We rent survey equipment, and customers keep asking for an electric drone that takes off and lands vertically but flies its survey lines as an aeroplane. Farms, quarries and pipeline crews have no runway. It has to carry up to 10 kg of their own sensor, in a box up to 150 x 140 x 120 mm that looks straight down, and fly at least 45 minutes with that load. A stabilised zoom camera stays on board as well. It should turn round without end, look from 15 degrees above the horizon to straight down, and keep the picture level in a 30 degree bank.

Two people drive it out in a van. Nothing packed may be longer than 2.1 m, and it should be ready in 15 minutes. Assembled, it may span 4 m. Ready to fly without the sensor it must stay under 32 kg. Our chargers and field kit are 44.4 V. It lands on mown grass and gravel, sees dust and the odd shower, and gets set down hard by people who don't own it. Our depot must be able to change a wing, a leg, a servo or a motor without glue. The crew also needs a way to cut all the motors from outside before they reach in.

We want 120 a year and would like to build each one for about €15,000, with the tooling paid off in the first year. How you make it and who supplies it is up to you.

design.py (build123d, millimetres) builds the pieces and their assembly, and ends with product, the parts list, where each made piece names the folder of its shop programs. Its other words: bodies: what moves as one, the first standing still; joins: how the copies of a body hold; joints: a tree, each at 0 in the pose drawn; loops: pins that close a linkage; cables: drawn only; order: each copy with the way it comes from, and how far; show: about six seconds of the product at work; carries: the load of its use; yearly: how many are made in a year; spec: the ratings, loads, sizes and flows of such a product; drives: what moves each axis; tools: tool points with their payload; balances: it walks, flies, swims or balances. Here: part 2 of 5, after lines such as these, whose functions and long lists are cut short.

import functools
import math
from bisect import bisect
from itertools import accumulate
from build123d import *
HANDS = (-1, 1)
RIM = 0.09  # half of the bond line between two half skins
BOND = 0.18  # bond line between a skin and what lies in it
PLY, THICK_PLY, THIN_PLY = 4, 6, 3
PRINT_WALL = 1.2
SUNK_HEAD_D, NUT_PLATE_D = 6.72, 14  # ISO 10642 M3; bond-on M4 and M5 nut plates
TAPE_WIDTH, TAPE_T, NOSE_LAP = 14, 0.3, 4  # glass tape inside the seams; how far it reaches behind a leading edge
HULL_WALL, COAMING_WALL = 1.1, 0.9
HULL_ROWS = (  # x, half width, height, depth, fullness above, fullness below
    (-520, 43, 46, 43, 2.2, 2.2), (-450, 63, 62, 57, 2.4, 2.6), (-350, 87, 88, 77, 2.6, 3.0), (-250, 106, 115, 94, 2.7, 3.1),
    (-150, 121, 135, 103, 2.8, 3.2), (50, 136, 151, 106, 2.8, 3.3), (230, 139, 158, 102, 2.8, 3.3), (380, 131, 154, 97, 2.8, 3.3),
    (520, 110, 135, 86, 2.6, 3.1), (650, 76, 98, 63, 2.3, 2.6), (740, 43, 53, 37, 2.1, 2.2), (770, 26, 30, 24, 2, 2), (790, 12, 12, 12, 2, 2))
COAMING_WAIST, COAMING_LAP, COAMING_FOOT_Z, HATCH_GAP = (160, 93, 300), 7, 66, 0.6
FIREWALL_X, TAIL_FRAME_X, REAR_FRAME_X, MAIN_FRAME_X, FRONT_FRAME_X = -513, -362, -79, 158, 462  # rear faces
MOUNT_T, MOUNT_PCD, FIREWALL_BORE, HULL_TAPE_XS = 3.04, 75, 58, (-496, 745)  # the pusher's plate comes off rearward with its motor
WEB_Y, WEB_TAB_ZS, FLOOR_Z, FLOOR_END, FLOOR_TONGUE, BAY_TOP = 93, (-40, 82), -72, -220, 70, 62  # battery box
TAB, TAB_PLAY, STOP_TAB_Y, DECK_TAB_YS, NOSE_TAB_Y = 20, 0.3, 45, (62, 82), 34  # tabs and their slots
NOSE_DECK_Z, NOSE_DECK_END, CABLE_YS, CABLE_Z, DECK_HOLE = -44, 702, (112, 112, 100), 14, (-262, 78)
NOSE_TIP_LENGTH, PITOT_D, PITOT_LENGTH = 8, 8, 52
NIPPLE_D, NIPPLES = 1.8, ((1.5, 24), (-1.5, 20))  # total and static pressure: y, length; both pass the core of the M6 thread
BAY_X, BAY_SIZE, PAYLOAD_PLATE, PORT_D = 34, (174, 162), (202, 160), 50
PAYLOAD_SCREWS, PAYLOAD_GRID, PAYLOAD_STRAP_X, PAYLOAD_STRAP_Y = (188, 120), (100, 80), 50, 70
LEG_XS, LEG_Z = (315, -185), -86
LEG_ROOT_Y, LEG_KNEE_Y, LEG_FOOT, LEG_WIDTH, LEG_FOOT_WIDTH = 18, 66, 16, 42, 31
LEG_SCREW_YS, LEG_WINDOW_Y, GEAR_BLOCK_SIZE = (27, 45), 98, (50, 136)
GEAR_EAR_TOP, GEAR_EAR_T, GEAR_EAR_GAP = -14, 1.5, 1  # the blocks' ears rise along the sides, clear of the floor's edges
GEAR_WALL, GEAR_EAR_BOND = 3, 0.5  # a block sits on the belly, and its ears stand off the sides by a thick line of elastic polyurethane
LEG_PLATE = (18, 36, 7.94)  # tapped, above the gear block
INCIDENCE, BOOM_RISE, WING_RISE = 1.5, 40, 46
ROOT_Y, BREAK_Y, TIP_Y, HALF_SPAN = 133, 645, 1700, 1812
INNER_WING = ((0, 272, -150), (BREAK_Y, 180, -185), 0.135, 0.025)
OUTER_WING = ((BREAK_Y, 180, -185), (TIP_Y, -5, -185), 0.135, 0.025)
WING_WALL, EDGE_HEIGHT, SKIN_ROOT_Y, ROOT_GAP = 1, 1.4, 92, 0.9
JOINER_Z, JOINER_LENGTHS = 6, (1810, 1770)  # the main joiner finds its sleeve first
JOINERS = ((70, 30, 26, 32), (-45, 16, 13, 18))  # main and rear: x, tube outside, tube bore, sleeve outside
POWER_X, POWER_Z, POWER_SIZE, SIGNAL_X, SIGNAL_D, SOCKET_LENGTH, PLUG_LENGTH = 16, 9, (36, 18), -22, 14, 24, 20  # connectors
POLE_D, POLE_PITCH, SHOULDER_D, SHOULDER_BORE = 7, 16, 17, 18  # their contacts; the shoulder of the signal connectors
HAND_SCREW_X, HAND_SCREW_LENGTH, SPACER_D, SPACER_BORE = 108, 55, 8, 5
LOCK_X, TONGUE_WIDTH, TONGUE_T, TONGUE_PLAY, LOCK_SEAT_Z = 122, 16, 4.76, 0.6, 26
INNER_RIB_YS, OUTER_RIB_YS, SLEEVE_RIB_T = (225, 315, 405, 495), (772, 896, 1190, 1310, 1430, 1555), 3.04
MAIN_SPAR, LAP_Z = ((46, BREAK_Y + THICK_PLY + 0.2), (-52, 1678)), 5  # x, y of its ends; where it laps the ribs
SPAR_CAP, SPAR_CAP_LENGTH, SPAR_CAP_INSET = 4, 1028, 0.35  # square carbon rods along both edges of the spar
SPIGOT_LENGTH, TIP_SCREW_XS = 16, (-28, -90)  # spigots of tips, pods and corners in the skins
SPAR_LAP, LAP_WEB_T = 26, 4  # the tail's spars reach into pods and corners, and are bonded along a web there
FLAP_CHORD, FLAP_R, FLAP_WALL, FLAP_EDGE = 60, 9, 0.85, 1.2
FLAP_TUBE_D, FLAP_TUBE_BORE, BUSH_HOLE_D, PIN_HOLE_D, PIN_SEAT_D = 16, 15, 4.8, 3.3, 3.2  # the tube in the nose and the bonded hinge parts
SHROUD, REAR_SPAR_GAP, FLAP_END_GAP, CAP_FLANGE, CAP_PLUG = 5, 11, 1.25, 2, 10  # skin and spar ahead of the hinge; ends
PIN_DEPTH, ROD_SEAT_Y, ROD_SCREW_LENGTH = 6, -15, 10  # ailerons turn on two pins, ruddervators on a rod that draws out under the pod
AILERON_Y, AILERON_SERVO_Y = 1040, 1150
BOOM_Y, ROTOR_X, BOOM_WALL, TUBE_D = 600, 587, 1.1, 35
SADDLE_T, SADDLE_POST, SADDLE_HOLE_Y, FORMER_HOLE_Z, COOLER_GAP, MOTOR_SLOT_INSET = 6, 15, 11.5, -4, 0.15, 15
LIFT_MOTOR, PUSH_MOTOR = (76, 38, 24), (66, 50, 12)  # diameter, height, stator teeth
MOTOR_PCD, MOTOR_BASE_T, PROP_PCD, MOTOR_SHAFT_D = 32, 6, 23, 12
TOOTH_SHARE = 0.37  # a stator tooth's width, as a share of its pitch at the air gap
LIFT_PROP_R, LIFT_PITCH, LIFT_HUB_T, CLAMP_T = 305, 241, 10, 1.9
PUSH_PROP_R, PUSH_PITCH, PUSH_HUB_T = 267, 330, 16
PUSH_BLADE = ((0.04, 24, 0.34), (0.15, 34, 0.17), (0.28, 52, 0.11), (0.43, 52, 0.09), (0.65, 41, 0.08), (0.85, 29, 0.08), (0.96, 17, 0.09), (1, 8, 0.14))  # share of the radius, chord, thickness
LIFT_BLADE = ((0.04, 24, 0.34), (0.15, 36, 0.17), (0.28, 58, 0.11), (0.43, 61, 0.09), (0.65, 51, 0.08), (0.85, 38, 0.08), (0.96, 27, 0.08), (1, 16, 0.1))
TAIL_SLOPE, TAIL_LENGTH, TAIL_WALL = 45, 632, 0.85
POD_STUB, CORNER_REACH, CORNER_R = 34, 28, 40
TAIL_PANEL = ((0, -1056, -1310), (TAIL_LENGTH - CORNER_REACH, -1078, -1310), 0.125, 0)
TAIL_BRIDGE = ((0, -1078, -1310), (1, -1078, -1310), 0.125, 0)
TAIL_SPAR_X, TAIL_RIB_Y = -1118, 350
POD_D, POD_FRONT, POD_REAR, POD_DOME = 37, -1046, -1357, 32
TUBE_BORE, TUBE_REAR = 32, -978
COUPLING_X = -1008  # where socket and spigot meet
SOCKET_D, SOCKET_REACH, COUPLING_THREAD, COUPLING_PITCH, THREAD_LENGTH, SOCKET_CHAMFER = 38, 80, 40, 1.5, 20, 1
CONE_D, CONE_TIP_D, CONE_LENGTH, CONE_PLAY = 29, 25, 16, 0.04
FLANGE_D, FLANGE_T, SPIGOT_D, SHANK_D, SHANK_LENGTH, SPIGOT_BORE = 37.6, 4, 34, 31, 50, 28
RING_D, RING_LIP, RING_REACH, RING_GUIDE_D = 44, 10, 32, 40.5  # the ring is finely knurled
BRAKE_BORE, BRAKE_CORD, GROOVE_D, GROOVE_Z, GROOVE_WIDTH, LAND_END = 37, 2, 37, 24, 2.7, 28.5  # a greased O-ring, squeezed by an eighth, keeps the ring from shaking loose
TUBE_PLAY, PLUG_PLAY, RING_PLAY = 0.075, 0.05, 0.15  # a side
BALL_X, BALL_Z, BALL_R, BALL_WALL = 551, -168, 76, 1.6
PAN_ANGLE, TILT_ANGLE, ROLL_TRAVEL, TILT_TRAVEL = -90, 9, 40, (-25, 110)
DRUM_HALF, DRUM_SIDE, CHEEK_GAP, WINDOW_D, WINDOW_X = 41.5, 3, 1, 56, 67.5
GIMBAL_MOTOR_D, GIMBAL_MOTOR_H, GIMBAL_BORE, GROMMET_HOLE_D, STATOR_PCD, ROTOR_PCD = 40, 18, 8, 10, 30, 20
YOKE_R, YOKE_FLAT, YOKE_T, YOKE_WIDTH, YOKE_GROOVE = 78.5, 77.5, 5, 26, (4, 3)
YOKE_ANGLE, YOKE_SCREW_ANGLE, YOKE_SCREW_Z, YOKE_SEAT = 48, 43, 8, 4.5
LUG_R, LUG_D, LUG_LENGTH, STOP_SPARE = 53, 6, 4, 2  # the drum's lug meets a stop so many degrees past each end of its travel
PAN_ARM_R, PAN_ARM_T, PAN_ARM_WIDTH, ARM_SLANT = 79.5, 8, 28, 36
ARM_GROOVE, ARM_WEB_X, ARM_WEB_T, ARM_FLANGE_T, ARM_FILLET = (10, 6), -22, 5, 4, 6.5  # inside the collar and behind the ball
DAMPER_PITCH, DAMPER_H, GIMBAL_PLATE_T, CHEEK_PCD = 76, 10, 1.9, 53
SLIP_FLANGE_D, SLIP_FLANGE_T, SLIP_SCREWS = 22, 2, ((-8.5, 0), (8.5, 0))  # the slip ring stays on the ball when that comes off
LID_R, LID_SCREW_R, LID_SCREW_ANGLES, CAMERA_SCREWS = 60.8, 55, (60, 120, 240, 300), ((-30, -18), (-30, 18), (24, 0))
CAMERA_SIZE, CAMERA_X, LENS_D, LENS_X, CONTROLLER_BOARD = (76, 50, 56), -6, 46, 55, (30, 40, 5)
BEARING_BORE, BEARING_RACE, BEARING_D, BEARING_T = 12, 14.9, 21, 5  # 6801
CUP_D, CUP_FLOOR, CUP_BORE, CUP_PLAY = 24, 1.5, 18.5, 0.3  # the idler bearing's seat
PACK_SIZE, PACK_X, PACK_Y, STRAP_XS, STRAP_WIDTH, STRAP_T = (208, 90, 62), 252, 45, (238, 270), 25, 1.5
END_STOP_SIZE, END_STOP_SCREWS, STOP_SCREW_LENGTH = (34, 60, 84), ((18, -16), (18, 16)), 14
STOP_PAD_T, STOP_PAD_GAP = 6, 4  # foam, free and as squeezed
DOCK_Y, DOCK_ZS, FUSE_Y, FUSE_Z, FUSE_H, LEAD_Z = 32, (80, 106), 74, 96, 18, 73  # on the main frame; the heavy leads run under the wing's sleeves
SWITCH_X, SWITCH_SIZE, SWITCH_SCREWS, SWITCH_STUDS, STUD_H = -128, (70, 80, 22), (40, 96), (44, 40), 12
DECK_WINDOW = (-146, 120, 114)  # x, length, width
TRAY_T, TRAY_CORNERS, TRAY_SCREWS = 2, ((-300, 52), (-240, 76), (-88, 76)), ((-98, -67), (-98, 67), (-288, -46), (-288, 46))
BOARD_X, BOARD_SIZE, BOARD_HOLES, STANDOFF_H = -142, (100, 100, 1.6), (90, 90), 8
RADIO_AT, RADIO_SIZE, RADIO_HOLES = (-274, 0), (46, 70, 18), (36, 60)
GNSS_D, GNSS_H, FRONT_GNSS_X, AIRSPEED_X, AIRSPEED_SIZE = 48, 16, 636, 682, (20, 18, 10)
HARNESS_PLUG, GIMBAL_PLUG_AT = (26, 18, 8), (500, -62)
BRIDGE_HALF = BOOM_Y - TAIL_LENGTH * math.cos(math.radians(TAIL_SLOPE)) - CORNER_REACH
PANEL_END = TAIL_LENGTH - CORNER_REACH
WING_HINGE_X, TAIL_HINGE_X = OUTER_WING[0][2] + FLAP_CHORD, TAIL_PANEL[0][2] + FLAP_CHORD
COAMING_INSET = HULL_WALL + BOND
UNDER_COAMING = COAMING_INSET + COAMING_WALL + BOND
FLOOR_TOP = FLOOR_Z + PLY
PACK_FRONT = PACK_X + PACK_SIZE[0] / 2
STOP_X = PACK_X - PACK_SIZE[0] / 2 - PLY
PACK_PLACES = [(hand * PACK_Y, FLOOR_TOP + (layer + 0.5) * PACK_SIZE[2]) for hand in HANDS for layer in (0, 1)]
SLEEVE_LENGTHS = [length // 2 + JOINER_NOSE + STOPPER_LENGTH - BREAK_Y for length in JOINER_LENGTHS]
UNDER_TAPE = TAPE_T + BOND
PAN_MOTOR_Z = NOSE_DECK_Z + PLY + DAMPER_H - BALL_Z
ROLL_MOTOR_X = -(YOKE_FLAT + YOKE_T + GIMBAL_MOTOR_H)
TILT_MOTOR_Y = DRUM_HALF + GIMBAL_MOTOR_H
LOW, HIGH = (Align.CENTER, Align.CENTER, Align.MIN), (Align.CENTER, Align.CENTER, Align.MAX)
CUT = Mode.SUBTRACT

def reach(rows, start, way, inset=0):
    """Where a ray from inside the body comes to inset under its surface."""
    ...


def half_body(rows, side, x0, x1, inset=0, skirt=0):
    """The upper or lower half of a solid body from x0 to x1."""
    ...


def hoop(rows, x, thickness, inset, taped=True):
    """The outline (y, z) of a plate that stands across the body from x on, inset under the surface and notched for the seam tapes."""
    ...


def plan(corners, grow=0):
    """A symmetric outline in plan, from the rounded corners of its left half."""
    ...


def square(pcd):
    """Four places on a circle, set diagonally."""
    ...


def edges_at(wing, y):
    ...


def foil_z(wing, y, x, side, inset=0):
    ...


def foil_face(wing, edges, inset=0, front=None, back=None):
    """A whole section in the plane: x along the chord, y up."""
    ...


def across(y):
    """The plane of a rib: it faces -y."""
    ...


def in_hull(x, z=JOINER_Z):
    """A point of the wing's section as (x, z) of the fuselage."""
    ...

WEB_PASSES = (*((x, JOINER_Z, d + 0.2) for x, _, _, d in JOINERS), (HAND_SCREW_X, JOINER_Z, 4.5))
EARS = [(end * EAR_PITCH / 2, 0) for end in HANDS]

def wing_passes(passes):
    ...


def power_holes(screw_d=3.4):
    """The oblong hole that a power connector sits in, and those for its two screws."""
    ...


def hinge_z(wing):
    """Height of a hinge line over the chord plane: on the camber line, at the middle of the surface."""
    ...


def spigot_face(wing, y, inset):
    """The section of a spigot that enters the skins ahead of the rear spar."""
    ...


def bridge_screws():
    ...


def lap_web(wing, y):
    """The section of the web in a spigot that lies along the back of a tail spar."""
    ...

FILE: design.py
def make_tail_corner():
    """Joins a panel to the bridge. It is drawn from the bridge's end and then laid level; both ends are alike, so one piece serves both sides."""
    inset, edges = TAIL_WALL + BOND, edges_at(TAIL_BRIDGE, 0)
    straight = CORNER_REACH - CORNER_R * math.tan(math.radians(TAIL_SLOPE / 2))
    bend = Axis((0, straight, -CORNER_R), (-1, 0, 0))
    middle = Plane(bend.position, (1, 0, 0), Vector(0, 1, 0).rotate(Axis.X, -TAIL_SLOPE / 2))
    outside, room = foil_face(TAIL_BRIDGE, edges), spigot_face(TAIL_BRIDGE, 0, inset + PRINT_WALL)
    hollow, web = foil_face(TAIL_BRIDGE, edges, PRINT_WALL, edges[0] - 4, edges[1] + 10), lap_web(TAIL_BRIDGE, 0)
    screw = Pos(0, -BRIDGE_HALF, 0) * bridge_screws()[1]
    with BuildPart() as corner:
        extrude(across(straight) * outside, straight, dir=(0, -1, 0))
        revolve(across(straight) * outside, bend, TAIL_SLOPE / 2)
        extrude(across(0) * spigot_face(TAIL_BRIDGE, 0, inset), SPIGOT_LENGTH, dir=(0, -1, 0))
        extrude(across(straight) * room, straight + SPIGOT_LENGTH, dir=(0, -1, 0), mode=CUT)
        extrude(across(straight) * hollow, straight - 3, dir=(0, -1, 0), mode=CUT)
        revolve(across(straight) * hollow, bend, TAIL_SLOPE / 2, mode=CUT)
        extrude(across(straight) * web, straight + SPIGOT_LENGTH, dir=(0, -1, 0))
        revolve(across(straight) * web, bend, TAIL_SLOPE / 2)
        with Locations(screw * Pos(0, 0, -inset - 0.5)):
            Cylinder(4, 9, align=HIGH)
        with Locations(screw):
            Cylinder(2.3 / 2, 12, align=HIGH, mode=CUT)
        with Locations(across(0) * Pos(TAIL_HINGE_X, 0)):
            Cylinder(4, PIN_DEPTH + 3, align=HIGH)
            Cylinder(PIN_SEAT_D / 2, PIN_DEPTH + 1, align=HIGH, mode=CUT)
            Cone(1.5, 2.5, 1, align=HIGH, mode=CUT)
        mirror(about=middle)
    return Part() + corner.solid().rotate(Axis.X, TAIL_SLOPE / 2)


def make_tail_pod():
    r, inset = POD_D / 2, TAIL_WALL + BOND
    with BuildPart() as pod:
        with BuildSketch():
            with BuildLine():
                Polyline((POD_REAR, 0), (POD_FRONT, 0), (POD_FRONT, r), (POD_REAR + POD_DOME, r))
                Spline((POD_REAR + POD_DOME, r), (POD_REAR + 8, 0.7 * r), (POD_REAR, 0), tangents=((-1, 0), (0, -1)))
            make_face()
        revolve(axis=Axis.X)
        extrude(across(POD_STUB) * foil_face(TAIL_PANEL, edges_at(TAIL_PANEL, POD_STUB)), POD_STUB - 5, dir=(0, -1, 0))
        spigot_end = POD_STUB + SPIGOT_LENGTH
        extrude(across(spigot_end) * spigot_face(TAIL_PANEL, spigot_end, inset), SPIGOT_LENGTH, dir=(0, -1, 0))
        extrude(across(spigot_end) * spigot_face(TAIL_PANEL, spigot_end, inset + PRINT_WALL), spigot_end - 8, dir=(0, -1, 0), mode=CUT)
        edges = edges_at(TAIL_PANEL, POD_STUB)
        extrude(across(POD_STUB - 3) * foil_face(TAIL_PANEL, edges, PRINT_WALL, TAIL_HINGE_X + 30, edges[1] + 10), POD_STUB - 13.5, dir=(0, -1, 0), mode=CUT)
        with Locations(Plane.YZ.offset(POD_FRONT)):
            Cylinder(SHANK_D / 2 + 0.1, POD_FRONT - POD_REAR - POD_DOME, align=HIGH, mode=CUT)
            Cone(SHANK_D / 2, SHANK_D / 2 + 0.7, 0.7, align=HIGH, mode=CUT)
            with Locations((0, 0, -SHANK_LENGTH - 2)):
                Cylinder(r - PRINT_WALL, POD_FRONT - SHANK_LENGTH - 2 - POD_REAR - POD_DOME, align=HIGH, mode=CUT)
        with Locations(Plane.YZ.offset(POD_REAR + POD_DOME)):
            Cone(0.6 * r, r - PRINT_WALL, POD_DOME - 8, align=HIGH, mode=CUT)
        extrude(across(spigot_end) * lap_web(TAIL_PANEL, spigot_end), spigot_end - 8, dir=(0, -1, 0))
        with Locations(across(ROD_SEAT_Y) * Pos(TAIL_HINGE_X, 0)):  # guide of the hinge rod
            Cylinder(3.5, POD_STUB - ROD_SEAT_Y - 1, align=HIGH)
            with Locations((0, 0, 2.2)):
                Cylinder(6.5, ROD_SCREW_LENGTH + 6, align=HIGH)
            Cylinder(5.25, 6, align=LOW, mode=CUT)
            Cylinder(3.5, ROD_SCREW_LENGTH + 1, align=HIGH, mode=CUT)  # M6 insert
            Cylinder(PIN_SEAT_D / 2, POD_STUB - ROD_SEAT_Y, align=HIGH, mode=CUT)
    return pod.part


def turned(*profile):
    """A round piece about z from its profile (radius, z)."""
    with BuildPart() as piece:
        with BuildSketch(Plane.XZ):
            with BuildLine():
                Polyline(*profile, close=True)
            make_face()
        revolve(axis=Axis.Z)
    return piece.part


# The three pieces of the tail coupling have z forward, from the face where socket and spigot meet.
TUBE_SEAT = TUBE_REAR - COUPLING_X


def make_tail_socket():
    thread, bore, c = COUPLING_THREAD / 2, TUBE_D / 2 + TUBE_PLAY, SOCKET_CHAMFER
    return turned((CONE_D / 2, 0), (thread - c, 0), (thread, c), (thread, GROOVE_Z), (GROOVE_D / 2, GROOVE_Z), (GROOVE_D / 2, GROOVE_Z + GROOVE_WIDTH),
                  (thread, GROOVE_Z + GROOVE_WIDTH), (thread, LAND_END), (SOCKET_D / 2, LAND_END + c), (SOCKET_D / 2, SOCKET_REACH),
                  (bore + 0.4, SOCKET_REACH), (bore, SOCKET_REACH - 0.4), (bore, TUBE_SEAT), (SPIGOT_BORE / 2, TUBE_SEAT),
                  (SPIGOT_BORE / 2, CONE_LENGTH + THICK_PLY), (SIGNAL_D / 2 + PLUG_PLAY, CONE_LENGTH + THICK_PLY),
                  (SIGNAL_D / 2 + PLUG_PLAY, CONE_LENGTH + 1), (CONE_TIP_D / 2, CONE_LENGTH + 1), (CONE_TIP_D / 2, CONE_LENGTH))


def make_tail_spigot():
    shoulder = POD_FRONT - COUPLING_X
    end = shoulder - SHANK_LENGTH
    return turned((SIGNAL_D / 2 + PLUG_PLAY, CONE_LENGTH), (CONE_TIP_D / 2 - CONE_PLAY, CONE_LENGTH), (CONE_D / 2 - CONE_PLAY, 0), (FLANGE_D / 2, 0), (FLANGE_D / 2, -FLANGE_T),
                  (SPIGOT_D / 2, -FLANGE_T), (SPIGOT_D / 2, shoulder), (SHANK_D / 2, shoulder), (SHANK_D / 2, end + 0.5), (SHANK_D / 2 - 0.5, end),
                  (SPIGOT_BORE / 2, end), (SPIGOT_BORE / 2, -FLANGE_T), (SHOULDER_BORE / 2, -FLANGE_T), (SHOULDER_BORE / 2, CONE_LENGTH - THICK_PLY), (SIGNAL_D / 2 + PLUG_PLAY, CONE_LENGTH - THICK_PLY))


def make_lock_ring():
    thread, back, r = COUPLING_THREAD / 2, -FLANGE_T - RING_LIP, RING_D / 2
    return turned((SPIGOT_D / 2 + RING_PLAY, -FLANGE_T), (SPIGOT_D / 2 + RING_PLAY, back), (r - 3, back), (r, back + 6), (r, RING_REACH - 6), (r - 0.5, RING_REACH),
                  (thread + 0.8, RING_REACH), (RING_GUIDE_D / 2, RING_REACH - 1.5), (RING_GUIDE_D / 2, THREAD_LENGTH), (thread, THREAD_LENGTH + thread - RING_GUIDE_D / 2), (thread, -FLANGE_T))


def make_ring_brake():
    with BuildPart() as ring:
        Torus((BRAKE_BORE + BRAKE_CORD) / 2, BRAKE_CORD / 2)
    return ring.part


def tube(d, bore, length):
    with BuildPart() as piece:
        Cylinder(d / 2, length, align=LOW)
        Hole(bore / 2)
    return piece.part


# ---- Motors and propellers, as bought. A motor stands on z = 0.


def make_motor_base(motor):
    d, height, _ = motor
    with BuildPart() as base:
        Cylinder(d / 2 - 7, MOTOR_BASE_T, align=LOW)
        Cylinder(13, height - 9, align=LOW)
        Cylinder(BEARING_D / 2, 2 + BEARING_T, align=LOW, mode=CUT)
        with Locations((0, 0, height - 14)):  # the land between the two bearings takes the thrust either way
            Cylinder(BEARING_D / 2, height, align=LOW, mode=CUT)
        with Locations(*square(MOTOR_PCD)):
            Hole(2)
        Hole(9)
        with GridLocations(d - 2 * MOTOR_SLOT_INSET, 1, 2, 1):
            Box(7, 18, 20, mode=CUT)  # leads and air
    return base.part


def make_motor_stator(motor):
    d, height, teeth = motor
    r, stack, pitch = d / 2 - 5.5, height - 24, 2 * math.pi / teeth
    with BuildPart() as stator:
        with BuildSketch(Plane.XY.offset(MOTOR_BASE_T + 4)):
            Circle(r)
            with PolarLocations(r, teeth, 180 / teeth):
                Rectangle(4, 1.6, mode=CUT)
            Circle(r - 1.5, mode=CUT)
            Circle(r - 11)
            Circle(13, mode=CUT)
            with PolarLocations(r - 6.5, teeth):
                Rectangle(11, round(TOOTH_SHARE * r * pitch, 1))
        extrude(amount=stack)
        with Locations((0, 0, MOTOR_BASE_T + 4 + stack / 2)), PolarLocations(r - 6, teeth):
            Box(8, (r - 10) * pitch - 0.6, stack + 4)  # coils
    return stator.part


def make_motor_bell(motor):
    d, height, teeth = motor
    with BuildPart() as bell:
        with BuildSketch(Plane.XY.offset(MOTOR_BASE_T + 1)):
            Circle(d / 2)
            Circle(d / 2 - 2.5, mode=CUT)
            with PolarLocations(d / 2 - 3.5, teeth * 7 // 6):
                Rectangle(3, 4 * (d / 2 - 5) / teeth)  # magnets
        extrude(amount=height - 12 - MOTOR_BASE_T - 1)
    return bell.part


def make_motor_cap(motor):
    d, height, _ = motor
    r, shaft = d / 2, MOTOR_SHAFT_D / 2
    with BuildPart() as cap:
        add(turned((0, 0.5), (shaft + 1.5, 0.5), (shaft + 1.5, 1.9), (shaft, 1.9), (shaft, height - 8.9), (shaft + 1.5, height - 8.9), (shaft + 1.5, height - 7), (r - 6, height - 7), (r - 2.5, height - 9),
                   (r - 2.5, height - 12), (r, height - 12), (r, height - 7), (r - 5, height - 3.5), (17, height - 2), (17, height), (0, height)))
        with BuildSketch(Plane.XY.offset(height - 8)):
            with PolarLocations(r - 13, 6):
                RectangleRounded(11, r / 2 - 2, 4)
        extrude(amount=8, mode=CUT)
        with Locations((0, 0, height)):
            if motor == LIFT_MOTOR:
                Cylinder(5, 6, align=LOW)
                with Locations(*square(PROP_PCD)):
                    Hole(1.5, 6)
            else:
                Cylinder(4, PUSH_HUB_T + 14, align=LOW)  # M8
    return cap.part


def make_propeller(radius, pitch, hub, spin):
    """Two twisted blades that push toward +z while they turn about it by spin."""
    lift = radius == LIFT_PROP_R

    def section(share, chord, thickness):
        twist = min(math.degrees(math.atan2(pitch, 2 * math.pi * share * radius)), 18 if lift else 32, 250 * share - 10)
        face = foil_face((None, None, thickness, 0.03), (40, -60)).scale(chord / 100, about=(0, 0, 0))
        return Pos(share * radius, 0, hub / 2 + 2 * (share > 0.1) * lift) * Rot(twist, 0, 0) * (Plane.YZ * face)

    with BuildPart() as propeller:
        blade = loft([section(*row) for row in (LIFT_BLADE if lift else PUSH_BLADE)])
        add(blade.rotate(Axis.Z, 180))
        Cylinder(17, hub, align=LOW)
        Hole(5.05 if lift else 4.05)
        if lift:
            with Locations(*square(PROP_PCD)):
                Hole(3.2 / 2)
        if spin < 0:
            mirror(about=Plane.XZ, mode=Mode.REPLACE)
    return propeller.part


def make_prop_clamp():
    with BuildPart() as clamp:
        with BuildSketch():
            Circle(16)
            Circle(5, mode=CUT)
            with Locations(*square(PROP_PCD)):
                Circle(3.2 / 2, mode=CUT)
        extrude(amount=CLAMP_T)
    return clamp.part


def make_antenna(knuckle):
    """A whip on an SMA plug (z), bent toward x at its knuckle."""
    with BuildPart() as antenna:
        add(turned((6.35 / 2, 0), (6, 0), (6, 14), (5, 16), (5, 32), (0, 32), (0, 7), (6.35 / 2, 7)))
        with Locations((0, 0, 32)):
            with Locations(Rot(0, knuckle, 0)):
                with Locations((0, 0, -7)):
                    Cylinder(6.5, 55, align=LOW)
                with Locations((0, 0, 48)):
                    Cone(6.5, 3.5, 118, align=LOW)
    return antenna.part


def make_pitot_tube():
    static = NIPPLES[1][0]
    with BuildPart() as probe:
        add(turned((0, -15), (3, -15), (3, 0), (PITOT_D / 2, 0), (PITOT_D / 2, PITOT_LENGTH - 3), (2, PITOT_LENGTH), (1.2, PITOT_LENGTH), (1.2, PITOT_LENGTH - 12), (0, PITOT_LENGTH - 12)))
        for (y, length), end in zip(NIPPLES, (PITOT_LENGTH - 8, PITOT_LENGTH / 2)):
            with Locations((0, y, -length)):
                Cylinder(NIPPLE_D / 2, length, align=LOW)
                Cylinder(0.6, length + end, align=LOW, mode=CUT)
        with Locations(Plane.YZ * Pos(static, PITOT_LENGTH / 2 - 2)):
            Cylinder(0.4, PITOT_D + 2, mode=CUT)  # static ports
    return probe.part


# ---- Gimbal


def make_camera_drum():
    with BuildPart() as drum:
        for r, half, mode in ((BALL_R, DRUM_HALF, Mode.ADD), (BALL_R - BALL_WALL, DRUM_HALF - DRUM_SIDE, CUT)):
            with BuildSketch():
                Circle(r)
                Rectangle(2 * r, 2 * half, align=(Align.MAX, Align.CENTER), mode=Mode.INTERSECT)
            revolve(axis=Axis.Y, mode=mode)
        with Locations(across(-DRUM_HALF)):
            Cylinder(LID_R + 0.3, DRUM_SIDE, align=HIGH, mode=CUT)
        with BuildSketch(across(DRUM_SIDE - DRUM_HALF)):
            for angle in LID_SCREW_ANGLES:
                with PolarLocations(LID_SCREW_R - 4.5, 1, angle):
                    Rectangle(14, 9, align=(Align.MIN, Align.CENTER))
        extrude(amount=-7)
        with Locations(*[across(DRUM_SIDE - DRUM_HALF) * Rot(0, 0, angle) * Pos(LID_SCREW_R, 0) for angle in LID_SCREW_ANGLES]):
            Cylinder(2, 7, align=HIGH, mode=CUT)  # M3 inserts
        with Locations(Plane.YZ.offset(WINDOW_X)):
            Cylinder(WINDOW_D / 2 + 4, 2.5, align=HIGH)
            Cylinder(WINDOW_D / 2 + 0.3, 10, align=LOW, mode=CUT)
            Cylinder(WINDOW_D / 2 - 3, 10, mode=CUT)
        with Locations(across(DRUM_HALF)):
            Cylinder(GIMBAL_BORE / 2, 10, mode=CUT)
            with Locations(*square(ROTOR_PCD)):
                Cylinder(3.4 / 2, 10, mode=CUT)
        with Locations(Rot(0, -sum(TILT_TRAVEL) / 2, 0) * across(DRUM_HALF).location * Pos(LUG_R, 0)):
            Cylinder(LUG_D / 2, LUG_LENGTH, align=HIGH)
    return drum.part


def yoke_screws(side):
    """Screws from the yoke into the cheek on that side, on flats of the yoke's outer face."""
    return [Rot(0, 0, 180 - side * YOKE_SCREW_ANGLE) * Pos(YOKE_R + YOKE_SEAT, 0, z) * Rot(0, 90, 0) for z in (-YOKE_SCREW_Z, YOKE_SCREW_Z)]


def make_cheek():
    rim, top = DRUM_HALF + CHEEK_GAP, DRUM_HALF + LUG_LENGTH + 2
    stop = (TILT_TRAVEL[1] - TILT_TRAVEL[0]) / 2 + STOP_SPARE

    def wall(y):
        return math.sqrt((BALL_R - BALL_WALL + 0.4) ** 2 - y * y)

    with BuildPart() as cheek:
        with BuildSketch():
            Circle(BALL_R)
            Circle(BALL_R - BALL_WALL, mode=CUT)
            with Locations((0, rim)):
                Rectangle(BALL_R, BALL_R, align=(Align.MIN, Align.MIN), mode=Mode.INTERSECT)
        revolve(axis=Axis.Y)
        with Locations(across(TILT_MOTOR_Y + GIMBAL_PLATE_T)), Locations(*square(CHEEK_PCD)):
            Cone(2.5, 3.5, 8.8, align=HIGH)
            Cylinder(1.7 / 2, 6.5, align=HIGH, mode=CUT)
        with BuildSketch():
            Circle(YOKE_R)
            Circle(YOKE_R - 12, mode=CUT)
            with Locations((-YOKE_R, rim)):
                Rectangle(YOKE_R * (1 - math.cos(math.radians(YOKE_ANGLE))) + 8, YOKE_R * math.sin(math.radians(YOKE_ANGLE)) - rim, align=(Align.MIN, Align.MIN), mode=Mode.INTERSECT)
        extrude(amount=YOKE_WIDTH / 2, both=True)  # pad for the yoke
        for side in HANDS:  # tilt stops
            with BuildSketch(Plane(Rot(0, side * stop, 0) * Pos(0, 0, -side * LUG_D / 2))):
                Polygon((LUG_R - 5, rim), (wall(rim), rim), (wall(top), top), (LUG_R - 5, top), align=None)
            extrude(amount=-side * 3)
        with Locations((-BALL_R, rim, 0)):
            Box(70, 24, 4, mode=CUT)  # cable
        with Locations(*yoke_screws(1)):
            Cylinder(2.3 / 2, 14, align=HIGH, mode=CUT)
    return cheek.part


def yoke_profile():
    """In plan: an arc with flats for the roll motor and for the screws."""
    outer, half = YOKE_R + YOKE_T, math.radians(YOKE_ANGLE)
    with BuildSketch() as profile:
        Circle(outer)
        Polygon((0, 0), *[(-200 * math.cos(half), side * 200 * math.sin(half)) for side in (1, -1)], align=None, mode=Mode.INTERSECT)
        add(Circle(YOKE_R, mode=Mode.PRIVATE) & Rectangle(2 * YOKE_FLAT, 200, mode=Mode.PRIVATE), mode=CUT)
        for angle, flat in ((0, YOKE_FLAT + YOKE_T), (YOKE_SCREW_ANGLE, YOKE_R + YOKE_SEAT), (-YOKE_SCREW_ANGLE, YOKE_R + YOKE_SEAT)):
            with PolarLocations(flat + 5, 1, 180 + angle):
                Rectangle(10, 40, mode=CUT)
    return profile.sketch


def make_yoke():
    with BuildPart() as yoke:
        extrude(yoke_profile(), YOKE_WIDTH / 2, both=True)
        Cylinder(YOKE_R + YOKE_GROOVE[1], YOKE_GROOVE[0], mode=CUT)  # cables
        with Locations(Plane.YZ.offset(-YOKE_FLAT)):
            Hole(GIMBAL_BORE / 2)
            with Locations(*square(ROTOR_PCD)):
                CounterSinkHole(3.4 / 2, SUNK_HEAD_D / 2, counter_sink_angle=90)
        with Locations(*yoke_screws(1), *yoke_screws(-1)):
            Cylinder(3.2 / 2, 14, mode=CUT)
    return yoke.part


ARM_TOP, ARM_FOOT = PAN_MOTOR_Z - GIMBAL_MOTOR_H, -17


def pan_arm_line(depth):
    """The way of the arm in its side view, depth behind its inner face: up from the roll motor, aslant, and round over the ball."""
    r, x, slant = PAN_ARM_R + depth, ROLL_MOTOR_X - depth, math.radians(ARM_SLANT)
    knee = (-r * math.sin(slant), r * math.cos(slant))
    with BuildLine() as line:
        FilletPolyline((x, ARM_FOOT), (x, knee[1] + (x - knee[0]) * math.tan(slant)), knee, radius=ARM_FILLET + 0.5 + depth)
        RadiusArc(knee, (0, r), r)
    return line.line


def pan_arm_profile():
    back = ARM_WEB_X - ARM_WEB_T
    with BuildSketch() as profile:
        with BuildLine():
            add([pan_arm_line(0), pan_arm_line(PAN_ARM_T)])
            Line((ROLL_MOTOR_X, ARM_FOOT), (ROLL_MOTOR_X - PAN_ARM_T, ARM_FOOT))
            Line((0, PAN_ARM_R), (0, PAN_ARM_R + PAN_ARM_T))
        make_face()
        split(bisect_by=Plane.YZ.offset(ARM_WEB_X), keep=Keep.BOTTOM)
        Polygon((back, PAN_ARM_R), (ARM_WEB_X, PAN_ARM_R), (ARM_WEB_X, ARM_TOP - ARM_FLANGE_T), (PAN_ARM_WIDTH / 2, ARM_TOP - ARM_FLANGE_T), (PAN_ARM_WIDTH / 2, ARM_TOP), (back, ARM_TOP), align=None)
        for x, zs in ((back, (PAN_ARM_R, ARM_TOP - 10)), (ARM_WEB_X, (ARM_TOP - 10, ARM_TOP - 1))):
            fillet(profile.vertices().filter_by_position(Axis.X, x - 0.1, x + 0.1).filter_by_position(Axis.Y, *zs), ARM_FILLET)
    return profile.sketch


def make_pan_arm():
    width, depth = ARM_GROOVE
    with BuildPart() as arm:
        extrude(Plane.XZ * pan_arm_profile(), PAN_ARM_WIDTH / 2, both=True)
        with BuildSketch(Plane.XZ):
            with BuildLine():
                add(pan_arm_line(depth))
                Polyline((0, PAN_ARM_R + depth), (0, ARM_FOOT), (ROLL_MOTOR_X - depth, ARM_FOOT))
            make_face()
        extrude(amount=width / 2, both=True, mode=CUT)  # cables
        with Locations((0, 0, ARM_TOP)):
            Hole(GROMMET_HOLE_D / 2, ARM_FLANGE_T)
            with Locations(*square(ROTOR_PCD)):
                Hole(3.4 / 2, ARM_FLANGE_T)
        with Locations(Plane.YZ.offset(ROLL_MOTOR_X)), Locations(*square(STATOR_PCD)):
            Hole(3.4 / 2, PAN_ARM_T)
    return arm.part


def make_window():
    with BuildPart() as glass:
        Cylinder(WINDOW_D / 2, 2, align=LOW)
    return glass.part


def make_drum_lid():
    with BuildPart() as lid:
        with Locations(across(-DRUM_HALF)):
            Cylinder(LID_R, DRUM_SIDE, align=HIGH)
            Cylinder(CUP_D / 2 + 2.5, BEARING_T + CUP_FLOOR + 1.5, align=HIGH)
            with Locations(*CAMERA_SCREWS):
                Cylinder(4, DRUM_HALF - CAMERA_SIZE[1] / 2, align=HIGH)
            Hole((CUP_D + CUP_PLAY) / 2, BEARING_T + CUP_FLOOR)
            Hole(CUP_BORE / 2)
            Cone(CUP_D / 2, CUP_D / 2 + 0.6, 0.6, align=HIGH, mode=CUT)
            with Locations(*CAMERA_SCREWS, *[Rot(0, 0, angle) * Pos(LID_SCREW_R, 0) for angle in LID_SCREW_ANGLES]):
                CounterSinkHole(3.4 / 2, SUNK_HEAD_D / 2, counter_sink_angle=90)
    return lid.part


CUP_SEAT = BEARING_D - 0.02


def make_bearing_cup():
    r, seat, depth = CUP_D / 2, CUP_SEAT / 2, BEARING_T + CUP_FLOOR
    return turned((r, 0), (r, -depth), (CUP_BORE / 2, -depth), (CUP_BORE / 2, -BEARING_T), (seat, -BEARING_T), (seat, -0.3), (seat + 0.3, 0))


def make_grommet():
    r = GIMBAL_BORE / 2
    return turned((r, 0), (r + 0.95, 0), (r + 0.95, GIMBAL_PLATE_T), (r + 2, GIMBAL_PLATE_T), (r + 2, GIMBAL_PLATE_T + 0.8), (r, GIMBAL_PLATE_T + 0.8))


def make_cheek_plate():
    with BuildPart() as plate:
        with BuildSketch():
            Circle(CHEEK_PCD / 2 + 4.5)
            Circle(GROMMET_HOLE_D / 2, mode=CUT)
            for pcd, d in ((STATOR_PCD, 3.4), (CHEEK_PCD, 2.5)):
                with Locations(*square(pcd)):
                    Circle(d / 2, mode=CUT)
        extrude(amount=GIMBAL_PLATE_T)
    return plate.part


IDLER = (GIMBAL_MOTOR_D / 2, BEARING_RACE / 2 - 0.2, BEARING_BORE / 2 - 0.005, GIMBAL_MOTOR_H + BEARING_T + 0.5, 5)  # three radii, length, flange


def make_idler_hub():  # stands opposite the tilt motor
    r, neck, journal, end, flange = IDLER
    with BuildPart() as hub:
        add(turned((GIMBAL_BORE / 2, 0), (r, 0), (r, flange), (neck, flange), (neck, GIMBAL_MOTOR_H), (journal, GIMBAL_MOTOR_H), (journal, end - 0.5), (journal - 0.5, end), (GIMBAL_BORE / 2, end)))
        with Locations(*square(STATOR_PCD)):
            Hole(1.5)  # M3
    return hub.part


def make_gimbal_plate():
    with BuildPart() as plate:
        with BuildSketch():
            RectangleRounded(DAMPER_PITCH + 16, DAMPER_PITCH + 16, 8)
            with PolarLocations(DAMPER_PITCH / 2 + 22, 4):
                Circle(30, mode=CUT)
            Circle(SLIP_FLANGE_D / 2 + 0.5, mode=CUT)
            with Locations(*square(STATOR_PCD)):
                Circle(3.4 / 2, mode=CUT)
            with GridLocations(DAMPER_PITCH, DAMPER_PITCH, 2, 2):
                Circle(4.5 / 2, mode=CUT)
        extrude(amount=GIMBAL_PLATE_T)
    return plate.part


# ---- Frames and decks of the fuselage. Plates lie on z = 0; a frame's x is the aircraft's y.


def contour(x0, x1, y, z, way, inset=COAMING_INSET):
    """Points along the inside of the fuselage, where rays from a lengthwise line meet it."""
    return [reach(HULL_ROWS, (x0 + (x1 - x0) * k / 12, y, z), way, inset) for k in range(13)]


def band(upper, lower):
    """The outline between two curves that run the same way."""
    with BuildSketch() as outline:
        with BuildLine():
            Spline(*upper)
            Spline(*lower)
            Line(upper[0], lower[0])
            Line(upper[-1], lower[-1])
        make_face()
    return outline.sketch


def deck_outline(x0, x1, z, inset=COAMING_INSET):
    edge = [(x, y) for x, y, _ in contour(x0, x1, 0, z, (0, 1, 0), inset)]
    return band(edge, [(x, -y) for x, y in edge])


def both(*places):
    """These places (across, up) and their mirror images."""
    return [(hand * u, v) for u, v in places for hand in HANDS]

def box_openings(half_width, cable_y):
    """What the two frames of the battery box have alike: the window, slots for the webs and cable holes."""
    with BuildSketch() as openings:
        with Locations((0, FLOOR_Z)):
            Rectangle(2 * half_width + TAB_PLAY, BAY_TOP - FLOOR_Z, align=(Align.CENTER, Align.MIN))
        fillet(openings.vertices().group_by(Axis.Y)[-1], 6)
        with Locations(*both(*[(WEB_Y + PLY / 2, z) for z in WEB_TAB_ZS])):
            Rectangle(PLY + 2 * TAB_PLAY, TAB + TAB_PLAY)
        with Locations(*both((cable_y, CABLE_Z))):
            Circle(8)
    return openings.sketch


def make_firewall():
    with BuildPart() as wall:
        with BuildSketch():
            add(hoop(HULL_ROWS, FIREWALL_X, THICK_PLY, HULL_WALL + BOND / 2, taped=False))
            Circle(FIREWALL_BORE / 2, mode=CUT)
            with Locations(*square(MOUNT_PCD)):
                Circle(4.5 / 2, mode=CUT)
        extrude(amount=THICK_PLY)
    return wall.part


def make_pusher_plate():
    with BuildPart() as plate:
        with BuildSketch():
            Circle(PUSH_MOTOR[0] / 2)
            for angle in (45, -45):
                SlotCenterToCenter(MOUNT_PCD, 10, rotation=angle)
            Circle(8, mode=CUT)
            with Locations(*square(MOTOR_PCD), *square(MOUNT_PCD)):
                Circle(4.5 / 2, mode=CUT)
            with PolarLocations(PUSH_MOTOR[0] / 2 - MOTOR_SLOT_INSET + 3, 4):
                RectangleRounded(11, 17, 3, mode=CUT)  # leads and air
        extrude(amount=MOUNT_T)
    return plate.part


def make_tail_frame():
    with BuildPart() as frame:
        with BuildSketch():
            add(hoop(HULL_ROWS, TAIL_FRAME_X, PLY, COAMING_INSET))
            RectangleRounded(100, 116, 30, mode=CUT)
            with Locations(*both((DECK_TAB_YS[0], 0))):
                Rectangle(TAB / 2 + TAB_PLAY, PLY + TAB_PLAY, mode=CUT)
        extrude(amount=PLY)
    return frame.part


def make_rear_frame():
    with BuildPart() as frame:
        with BuildSketch():
            add(hoop(HULL_ROWS, REAR_FRAME_X, PLY, COAMING_INSET))
            with Locations((0, WEB_TAB_ZS[1] + TAB / 2 + 6)):
                Rectangle(300, 100, align=(Align.CENTER, Align.MIN), mode=CUT)
            add(box_openings(FLOOR_TONGUE, CABLE_YS[0]), mode=CUT)
            with Locations(*both((50, BAY_TOP + HARNESS_PLUG[1]))):
                SlotOverall(60, 16, mode=CUT)
            with Locations(*both((DECK_TAB_YS[1], 0))):
                Rectangle(TAB / 2 + TAB_PLAY, PLY + TAB_PLAY, mode=CUT)
        extrude(amount=PLY)
    return frame.part


def make_main_frame():
    with BuildPart() as frame:
        with BuildSketch():
            add(hoop(HULL_ROWS, MAIN_FRAME_X, PLY, COAMING_INSET))
            with Locations((0, BAY_TOP)):
                ledge = Rectangle(2 * (COAMING_WAIST[1] + COAMING_LAP + 4), 120, align=(Align.CENTER, Align.MIN), mode=Mode.PRIVATE)
            add(ledge - hoop(HULL_ROWS, MAIN_FRAME_X, PLY, UNDER_COAMING), mode=CUT)
            add(box_openings(WEB_Y, CABLE_YS[1]), mode=CUT)
            with Locations(*both(*[(DOCK_Y, z) for z in DOCK_ZS])):
                add(power_holes(), mode=CUT)
            with Locations(*both(*[(FUSE_Y, FUSE_Z + step) for step, _ in EARS])):
                Circle(3.4 / 2, mode=CUT)
            with Locations((0, 133)):
                SlotOverall(90, 16, mode=CUT)
        extrude(amount=PLY)
    return frame.part


def make_front_frame():
    with BuildPart() as frame:
        with BuildSketch():
            add(hoop(HULL_ROWS, FRONT_FRAME_X, PLY, COAMING_INSET))
            with Locations((0, 50)):
                Rectangle(300, 120, align=(Align.CENTER, Align.MIN), mode=CUT)
                RectangleRounded(160, 156, 24, mode=CUT)
            with Locations(*both((NOSE_TAB_Y, NOSE_DECK_Z + PLY / 2), (NOSE_TAB_Y, FLOOR_Z + PLY / 2))):
                Rectangle(TAB + TAB_PLAY, PLY + TAB_PLAY, mode=CUT)
            with Locations(*both((CABLE_YS[2], CABLE_Z))):
                Circle(8, mode=CUT)
        extrude(amount=PLY)
    return frame.part


def make_web():
    x0, x1 = REAR_FRAME_X + PLY, MAIN_FRAME_X
    upper, lower = ([(x, z) for x, _, z in contour(x0, x1, WEB_Y + PLY, side, (0, 0, side), inset)] for side, inset in ((1, UNDER_COAMING), (-1, COAMING_INSET)))
    with BuildPart() as web:
        with BuildSketch():
            add(band(upper, lower))
            with Locations(*[((x0 + x1) / 2, z) for z in WEB_TAB_ZS]):
                Rectangle(x1 - x0 + 2 * PLY, TAB)
            add(wing_passes(WEB_PASSES), mode=CUT)
            with Locations(Pos(in_hull(POWER_X, POWER_Z)) * Rot(0, 0, INCIDENCE)):
                add(power_holes(), mode=CUT)
            with Locations((STOP_X + PLY / 2, 0)):
                Rectangle(PLY + TAB_PLAY, TAB + TAB_PLAY, mode=CUT)
            for x, length in ((-24, 70), (78, 100)):
                with Locations((x, 2)):
                    RectangleRounded(length, 112, 22, mode=CUT)
        extrude(amount=PLY)
    return web.part


def make_floor():
    half, tongue, step = WEB_Y - TAB_PLAY / 2, FLOOR_TONGUE, REAR_FRAME_X + PLY
    edge = ((FLOOR_END, tongue), (step, tongue), (step, half), (FRONT_FRAME_X - 60, half), (FRONT_FRAME_X, half - 10))
    with BuildPart() as floor:
        with BuildSketch():
            Polygon(*[(x, -y) for x, y in edge], *edge[::-1], align=None)
            with Locations(*[(FRONT_FRAME_X, hand * NOSE_TAB_Y) for hand in HANDS]):
                Rectangle(2 * PLY, TAB)
            with Locations(*[(STOP_X + PLY / 2, hand * STOP_TAB_Y) for hand in HANDS]):
                Rectangle(PLY + TAB_PLAY, TAB + TAB_PLAY, mode=CUT)
            with Locations(*[(x, hand * WEB_Y) for x in STRAP_XS for hand in HANDS]):
                Rectangle(STRAP_WIDTH + 2, 2 * (WEB_Y - PACK_Y) - PACK_SIZE[1], mode=CUT)
            for x, length in ((194, 52), (256, 48), (422, 54)):
                with Locations(*[(x, hand * 42) for hand in HANDS]):
                    RectangleRounded(length, 62, 14, mode=CUT)
            with Locations(*[(PACK_FRONT + 12, hand * 58) for hand in HANDS]):
                Circle(17, mode=CUT)
            with Locations((SWITCH_X, 0)):
                RectangleRounded(56, 70, 12, mode=CUT)
                with GridLocations(*SWITCH_SCREWS, 2, 2):
                    Circle(4.5 / 2, mode=CUT)
            with Locations((BAY_X, 0)):
                RectangleRounded(*BAY_SIZE, 3, mode=CUT)
                with GridLocations(*PAYLOAD_SCREWS, 2, 2):
                    Circle(4.5 / 2, mode=CUT)
            with Locations((PACK_FRONT + STOP_PAD_GAP, 0)), Locations(*END_STOP_SCREWS):
                Circle(4.5 / 2, mode=CUT)
            with Locations(*[(x, hand * y) for x in LEG_XS for y in LEG_SCREW_YS for hand in HANDS]):
                Circle(3, mode=CUT)  # tips of the leg screws
        extrude(amount=PLY)
    return floor.part


def make_battery_stop():
    with BuildPart() as stop:
        with BuildSketch():
            with Locations((0, FLOOR_TOP)):
                Rectangle(2 * WEB_Y, 2 * PACK_SIZE[2], align=(Align.CENTER, Align.MIN))
            Rectangle(2 * (WEB_Y + PLY), TAB)
            with Locations(*both((STOP_TAB_Y, FLOOR_TOP))):
                Rectangle(TAB, 2 * PLY)
            with Locations(*PACK_PLACES):
                RectangleRounded(PACK_SIZE[1] - 26, PACK_SIZE[2] - 24, 12, mode=CUT)
        extrude(amount=PLY)
    return stop.part


def make_payload_plate():
    with BuildPart() as plate:
        with BuildSketch():
            RectangleRounded(*PAYLOAD_PLATE, 6)
            Circle(PORT_D / 2 + 5, mode=CUT)
            for pitch in (PAYLOAD_SCREWS, PAYLOAD_GRID):
                with GridLocations(*pitch, 2, 2):
                    Circle(4.5 / 2, mode=CUT)
            with GridLocations(2 * PAYLOAD_STRAP_X, 2 * PAYLOAD_STRAP_Y + 4.5, 2, 2):
                Rectangle(STRAP_WIDTH + 2, 4.5, mode=CUT)
            with GridLocations(130, 1, 2, 1):
                RectangleRounded(44, 50, 12, mode=CUT)
        extrude(amount=THICK_PLY)
    return plate.part


def make_end_stop():
    """Holds the packs against the battery stop."""
    length, width, height = END_STOP_SIZE
    with BuildPart() as stop:
        Box(length, width, PLY, align=(Align.MIN, Align.CENTER, Align.MIN))
        Box(THIN_PLY, width, height, align=(Align.MIN, Align.CENTER, Align.MIN))
        with BuildSketch(Plane.XZ):
            Polygon((0, 0), (length, 0), (length, PLY), (THIN_PLY, height), (0, height), align=None)
        extrude(amount=2, both=True)
        with Locations(*END_STOP_SCREWS):
            Hole(4.5 / 2)
    return stop.part


def make_stop_pad():
    with BuildPart() as pad:
        Box(STOP_PAD_T, *END_STOP_SIZE[1:], align=(Align.MAX, Align.CENTER, Align.MIN))
    return pad.part


def make_rear_deck():
    x0, x1 = TAIL_FRAME_X + PLY, REAR_FRAME_X
    with BuildPart() as deck:
        with BuildSketch():
            add(deck_outline(x0, x1, -PLY / 2, COAMING_INSET + UNDER_TAPE))
            with Locations(*[(x, hand * y) for x, y in zip((x0, x1), DECK_TAB_YS) for hand in HANDS]):
                Rectangle(2 * PLY, TAB / 2)
            with Locations((DECK_WINDOW[0], 0)):
                RectangleRounded(*DECK_WINDOW[1:], 6, mode=CUT)
                with GridLocations(1, 2 * 93, 1, 2):
                    SlotOverall(DECK_WINDOW[1] - 20, 22, mode=CUT)
            with Locations((RADIO_AT[0] + 16, 0)):
                RectangleRounded(RADIO_SIZE[0] + 36, RADIO_SIZE[1], 4, mode=CUT)
            with Locations((x0 + 28, 0)):
                SlotOverall(80, 30, rotation=90, mode=CUT)
            with Locations(*TRAY_SCREWS):
                Circle(4.5 / 2, mode=CUT)
            with Locations(*[(DECK_HOLE[0], hand * DECK_HOLE[1]) for hand in HANDS]):
                Circle(8, mode=CUT)
        extrude(amount=PLY)
    return deck.part


def make_nose_deck():
    x0 = FRONT_FRAME_X + PLY
    with BuildPart() as deck:
        with BuildSketch():
            add(deck_outline(x0, NOSE_DECK_END, NOSE_DECK_Z))
            with Locations(*[(x0, hand * NOSE_TAB_Y) for hand in HANDS]):
                Rectangle(2 * PLY, TAB)
            with Locations((BALL_X, 0)):
                Circle(GIMBAL_MOTOR_D / 2 + 6, mode=CUT)
                with GridLocations(DAMPER_PITCH, DAMPER_PITCH, 2, 2):
                    Circle(4.5 / 2, mode=CUT)
                with GridLocations(1, 2 * 68, 1, 2):
                    SlotOverall(64, 26, mode=CUT)
            with Locations((x0 + 26, 0)):
                SlotOverall(70, 26, rotation=90, mode=CUT)
            with Locations((FRONT_GNSS_X - 8, 0)), GridLocations(1, 2 * 42, 1, 2):
                SlotOverall(52, 22, mode=CUT)
        extrude(amount=PLY)
    return deck.part


LEG_PLATE_Y = sum(LEG_SCREW_YS) / 2


def make_gear_block(x):
    """Solid over the knee of each leg, which bears on it. Two ribbed ears hand the load to the fuselage's sides, so that the bond works in shear."""
    (length, width), inset = GEAR_BLOCK_SIZE, HULL_WALL + GEAR_EAR_BOND
    foot = (WEB_Y if x > REAR_FRAME_X else FLOOR_TONGUE) + GEAR_EAR_GAP
    tip = min(reach(HULL_ROWS, (x + end * length / 2, 0, GEAR_EAR_TOP), (0, 1, 0), inset + GEAR_EAR_T + 1)[1] for end in HANDS)
    with BuildPart() as core:
        with Locations((x, 0, FLOOR_Z)):
            Box(length, width, 40, align=HIGH)
        add(half_body(HULL_ROWS, -1, x - length, x + length, COAMING_INSET), mode=Mode.INTERSECT)
    with BuildPart() as hollows:
        with Locations((x, 0, 0)):
            Box(length - 2 * GEAR_WALL, 300, -LEG_Z - GEAR_EAR_T, align=HIGH)
        add(half_body(HULL_ROWS, -1, x - length, x + length, inset + GEAR_EAR_T), mode=Mode.INTERSECT)
    with BuildPart() as block:
        with BuildSketch(Plane.YZ.offset(x)):
            with Locations((0, GEAR_EAR_TOP)):
                Rectangle(300, 120, align=(Align.CENTER, Align.MAX))
            Polygon((-foot, FLOOR_Z), (foot, FLOOR_Z), (tip, GEAR_EAR_TOP), (-tip, GEAR_EAR_TOP), align=None, mode=CUT)
        extrude(amount=length / 2, both=True)
        add(half_body(HULL_ROWS, -1, x - length, x + length, inset), mode=Mode.INTERSECT)
        add(hollows.part, mode=CUT)
        add(core.part)
        with Locations((x, 0, LEG_Z)):
            Box(LEG_WIDTH + 0.6, 300, 40, align=HIGH, mode=CUT)
            with Locations(*[(0, hand * y) for y in LEG_SCREW_YS for hand in HANDS]):
                Hole(5.5 / 2)
        with Locations((x, 0, FLOOR_Z)), GridLocations(1, 2 * LEG_PLATE_Y, 1, 2):
            Box(LEG_PLATE[0] + 0.5, LEG_PLATE[1] + 0.5, LEG_PLATE[2] + 0.2, align=HIGH, mode=CUT)
        with BuildSketch(Plane.XY.offset(FLOOR_Z)), Locations((x, 0)):
            RectangleRounded(length - 2 * GEAR_WALL, 30, 4)
            with GridLocations(33, 2 * LEG_PLATE_Y, 2, 2):
                RectangleRounded(11, LEG_PLATE[1], 4)
        extrude(amount=-12, mode=CUT)
    return block.part


def make_leg_plate():
    with BuildPart() as plate:
        Box(*LEG_PLATE, align=LOW)
        with Locations(*[(0, y - LEG_PLATE_Y) for y in LEG_SCREW_YS]):
            Hole(2.5)  # M5
    return plate.part


def make_tray():
    with BuildPart() as tray:
        with BuildSketch():
            add(plan(tuple((x, y, 8) for x, y in TRAY_CORNERS)))
            with Locations(*TRAY_SCREWS):
                Circle(4.5 / 2, mode=CUT)
            for at, holes in (((BOARD_X, 0), BOARD_HOLES), (RADIO_AT, RADIO_HOLES)):
                with Locations(at), GridLocations(*holes, 2, 2):
                    Circle(3.4 / 2, mode=CUT)
            with Locations((BOARD_X, 0)):
                RectangleRounded(*[side - 14 for side in BOARD_HOLES], 10, mode=CUT)
        extrude(amount=TRAY_T)
    return tray.part


def make_power_board():
    with BuildPart() as board:
        with BuildSketch():
            RectangleRounded(*BOARD_SIZE[:2], 4)
            with GridLocations(*BOARD_HOLES, 2, 2):
                Circle(3.2 / 2, mode=CUT)
        extrude(amount=BOARD_SIZE[2])
    return board.part


# ---- Ribs and spars


def rib_outline(wing, y, thickness, lightening, tail=30):
    """A rib's section from behind the nose tape up to tail ahead of the trailing edge, with a round hole at each x of lightening."""
    edges = edges_at(wing, y + thickness)
    with BuildSketch() as outline:
        add(foil_face(wing, edges, WING_WALL + BOND, edges[0] - NOSE_LAP - 1, edges[1] + tail))
        for x in lightening:
            top, bottom = (foil_z(wing, y, x, side) for side in (1, -1))
            with Locations((x, round((top + bottom) / 2))):
                Circle(min([top - bottom - 15, *(abs(x - other) - 4 for other in lightening if other != x)]) // 2, mode=CUT)
    return outline.sketch


def sleeve_holes():
    with BuildSketch() as holes:
        for x, _, _, sleeve in JOINERS:
            with Locations((x, JOINER_Z)):
                Circle(sleeve / 2 + 0.1)
    return holes.sketch


def make_root_rib():
    with BuildPart() as rib:
        with BuildSketch():
            add(rib_outline(INNER_WING, ROOT_Y, PLY, (150, 196, -82)))
            add(sleeve_holes(), mode=CUT)
            with Locations((POWER_X, POWER_Z)):
                add(power_holes(), mode=CUT)
            with Locations((HAND_SCREW_X, JOINER_Z)):
                Circle(4.5 / 2, mode=CUT)
        extrude(amount=PLY)
    return rib.part


INNER_RIBS = ("First rib", "Inner rib", "Third rib", "Fourth rib")


def make_inner_rib(k):
    y = INNER_RIB_YS[k]
    with BuildPart() as rib:
        with BuildSketch():
            add(rib_outline(INNER_WING, y, THIN_PLY, (POWER_X + 4, 114, 158, -17, -72, -94, *[196] * (k < 2)), 45))
            add(sleeve_holes(), mode=CUT)
        extrude(amount=THIN_PLY)
    return rib.part


def make_break_rib():
    """Either of the two ribs that meet where the outer wing comes off."""
    with BuildPart() as rib:
        with BuildSketch():
            add(rib_outline(OUTER_WING, BREAK_Y, THICK_PLY, (14, 152, -74, -97, -116), 45))
            add(sleeve_holes(), mode=CUT)
            with Locations((SIGNAL_X, JOINER_Z)):
                Circle(SIGNAL_D / 2 + 0.1, mode=CUT)
            with Locations((LOCK_X, JOINER_Z)):
                Rectangle(TONGUE_WIDTH + TAB_PLAY, TONGUE_T + TAB_PLAY, mode=CUT)
            with Locations((spar_x(BREAK_Y + THICK_PLY / 2), JOINER_Z)):
                Rectangle(PLY + TAB_PLAY, TAB + TAB_PLAY, mode=CUT)
        extrude(amount=THICK_PLY)
    return rib.part


def spar_x(y):
    (x0, y0), (x1, y1) = MAIN_SPAR
    return x0 + (x1 - x0) * (y - y0) / (y1 - y0)


def spar_cap_at(y, side):
    """The middle of the upper or lower cap, which runs straight along the spar's front face."""
    ahead = (THIN_PLY + SPAR_CAP) / 2
    root, tip = (Vector(x + ahead, end, foil_z(OUTER_WING, end, x + ahead, side, WING_WALL + BOND) - side * (SPAR_CAP / 2 + SPAR_CAP_INSET)) for x, end in MAIN_SPAR)
    return root + (tip - root) * ((y - root.Y) / (tip.Y - root.Y))


def make_spar_cap():
    with BuildPart() as rod:
        Box(SPAR_CAP, SPAR_CAP, SPAR_CAP_LENGTH)
    return rod.part


AHEAD_OF_AILERON = FLAP_CHORD + REAR_SPAR_GAP + THIN_PLY
OUTER_RIBS = {  # y, thickness, lightening holes, distance from the trailing edge
    "Bay rib": (OUTER_RIB_YS[0], THIN_PLY, (112, 5, -19, -72, -96), 45),
    "Sleeve rib": (OUTER_RIB_YS[1], SLEEVE_RIB_T, (106, -12, -70), 92),  # aluminium: it hands the spar's load to the sleeves' ends
    "Hinge rib": (AILERON_Y - THICK_PLY, THICK_PLY, (72, 42, -20, -50, -78), 45),
    "Servo rib": (OUTER_RIB_YS[2], THIN_PLY, (46, 20, -30, -56, -82), AHEAD_OF_AILERON),
    "Middle rib": (OUTER_RIB_YS[3], THIN_PLY, (16, -40, -62, -84), AHEAD_OF_AILERON),
    "Aileron rib": (OUTER_RIB_YS[4], THIN_PLY, (0, -52, -74), AHEAD_OF_AILERON),
    "Outer rib": (OUTER_RIB_YS[5], THIN_PLY, (-16, -62, -84), AHEAD_OF_AILERON)}


def make_outer_rib(name):
    y, thickness, lightening, tail = OUTER_RIBS[name]
    with BuildPart() as rib:
        with BuildSketch():
            add(rib_outline(OUTER_WING, y, thickness, lightening, tail))
            with Locations((spar_x(y + thickness / 2), LAP_Z)):
                Rectangle(THIN_PLY + 0.1 * thickness + TAB_PLAY, 40, align=(Align.CENTER, Align.MAX), mode=CUT)
            for side in (1, -1):
                cap = spar_cap_at(y + thickness / 2, side)
                with Locations((cap.X, cap.Z + side * SPAR_CAP / 2)):
                    Rectangle(SPAR_CAP + 0.1 * thickness + TAB_PLAY, 2 * SPAR_CAP + TAB_PLAY, mode=CUT)
            if y < BREAK_Y + min(SLEEVE_LENGTHS):
                add(sleeve_holes(), mode=CUT)
            if name == "Hinge rib":
                with Locations((WING_HINGE_X, hinge_z(OUTER_WING))):
                    Circle(PIN_SEAT_D / 2, mode=CUT)
        extrude(amount=thickness)
    return rib.part


def make_spar(wing, wall, start, end, ribs=(), lap=0):
    """An upright web between the skins from start to end (x, y); its own x runs along it. Ribs lap it from above, and a tab holds its root; or both ends lap into spigots."""
    length = math.dist(start, end)
    run = [(k / 8 * length, *(a + k / 8 * (b - a) for a, b in zip(start, end))) for k in range(9)]
    upper, lower = ([(u, min((foil_z(wing, y, x + face * THIN_PLY / 2, side, wall + BOND) for face in HANDS), key=abs)) for u, x, y in run] for side in (1, -1))
    with BuildPart() as spar:
        with BuildSketch():
            add(band(upper, lower))
            for y, thickness, *_ in ribs:
                with Locations(((y + thickness / 2 - start[1]) * length / (end[1] - start[1]), LAP_Z)):
                    Rectangle(thickness + 0.1 * THIN_PLY + TAB_PLAY, 40, align=(Align.CENTER, Align.MIN), mode=CUT)
            if ribs:
                with Locations((0, JOINER_Z)):
                    Rectangle(2 * THICK_PLY - 1, TAB)
            for u, half in (upper[0], upper[-1]) if lap else ():
                with Locations((u, 0)):
                    Rectangle(2 * lap, round(2 * (half - PRINT_WALL - BOND), 1))
        extrude(amount=THIN_PLY)
    return spar.part


def straight(x, y0, y1):
    return (x, y0), (x, y1)


WING_SPAR = (OUTER_WING, WING_WALL, *MAIN_SPAR, list(OUTER_RIBS.values()))
AILERON_SPAR = (OUTER_WING, WING_WALL, *straight(WING_HINGE_X + REAR_SPAR_GAP + THIN_PLY / 2, AILERON_Y, TIP_Y - 2 * RIM))
TAIL_SPAR = (TAIL_PANEL, TAIL_WALL, *straight(TAIL_SPAR_X, POD_STUB + SPIGOT_LENGTH + RIM, PANEL_END - SPIGOT_LENGTH - RIM), (), SPAR_LAP)
RUDDERVATOR_SPAR = (TAIL_PANEL, TAIL_WALL, *straight(TAIL_HINGE_X + REAR_SPAR_GAP + THIN_PLY / 2, POD_STUB + RIM, PANEL_END - RIM))
BRIDGE_SPAR = (TAIL_BRIDGE, TAIL_WALL, *straight(TAIL_SPAR_X, SPIGOT_LENGTH + RIM - BRIDGE_HALF, BRIDGE_HALF - SPIGOT_LENGTH - RIM), (), SPAR_LAP)


def make_tail_rib():
    front, back = TAIL_SPAR_X - THIN_PLY / 2, TAIL_HINGE_X + REAR_SPAR_GAP + THIN_PLY
    with BuildPart() as rib:
        with BuildSketch():
            add(foil_face(TAIL_PANEL, edges_at(TAIL_PANEL, TAIL_RIB_Y + THIN_PLY), TAIL_WALL + BOND, front, back))
            with Locations((front - 45, 0)):
                SlotOverall(64, 13, mode=CUT)
        extrude(amount=THIN_PLY)
    return rib.part
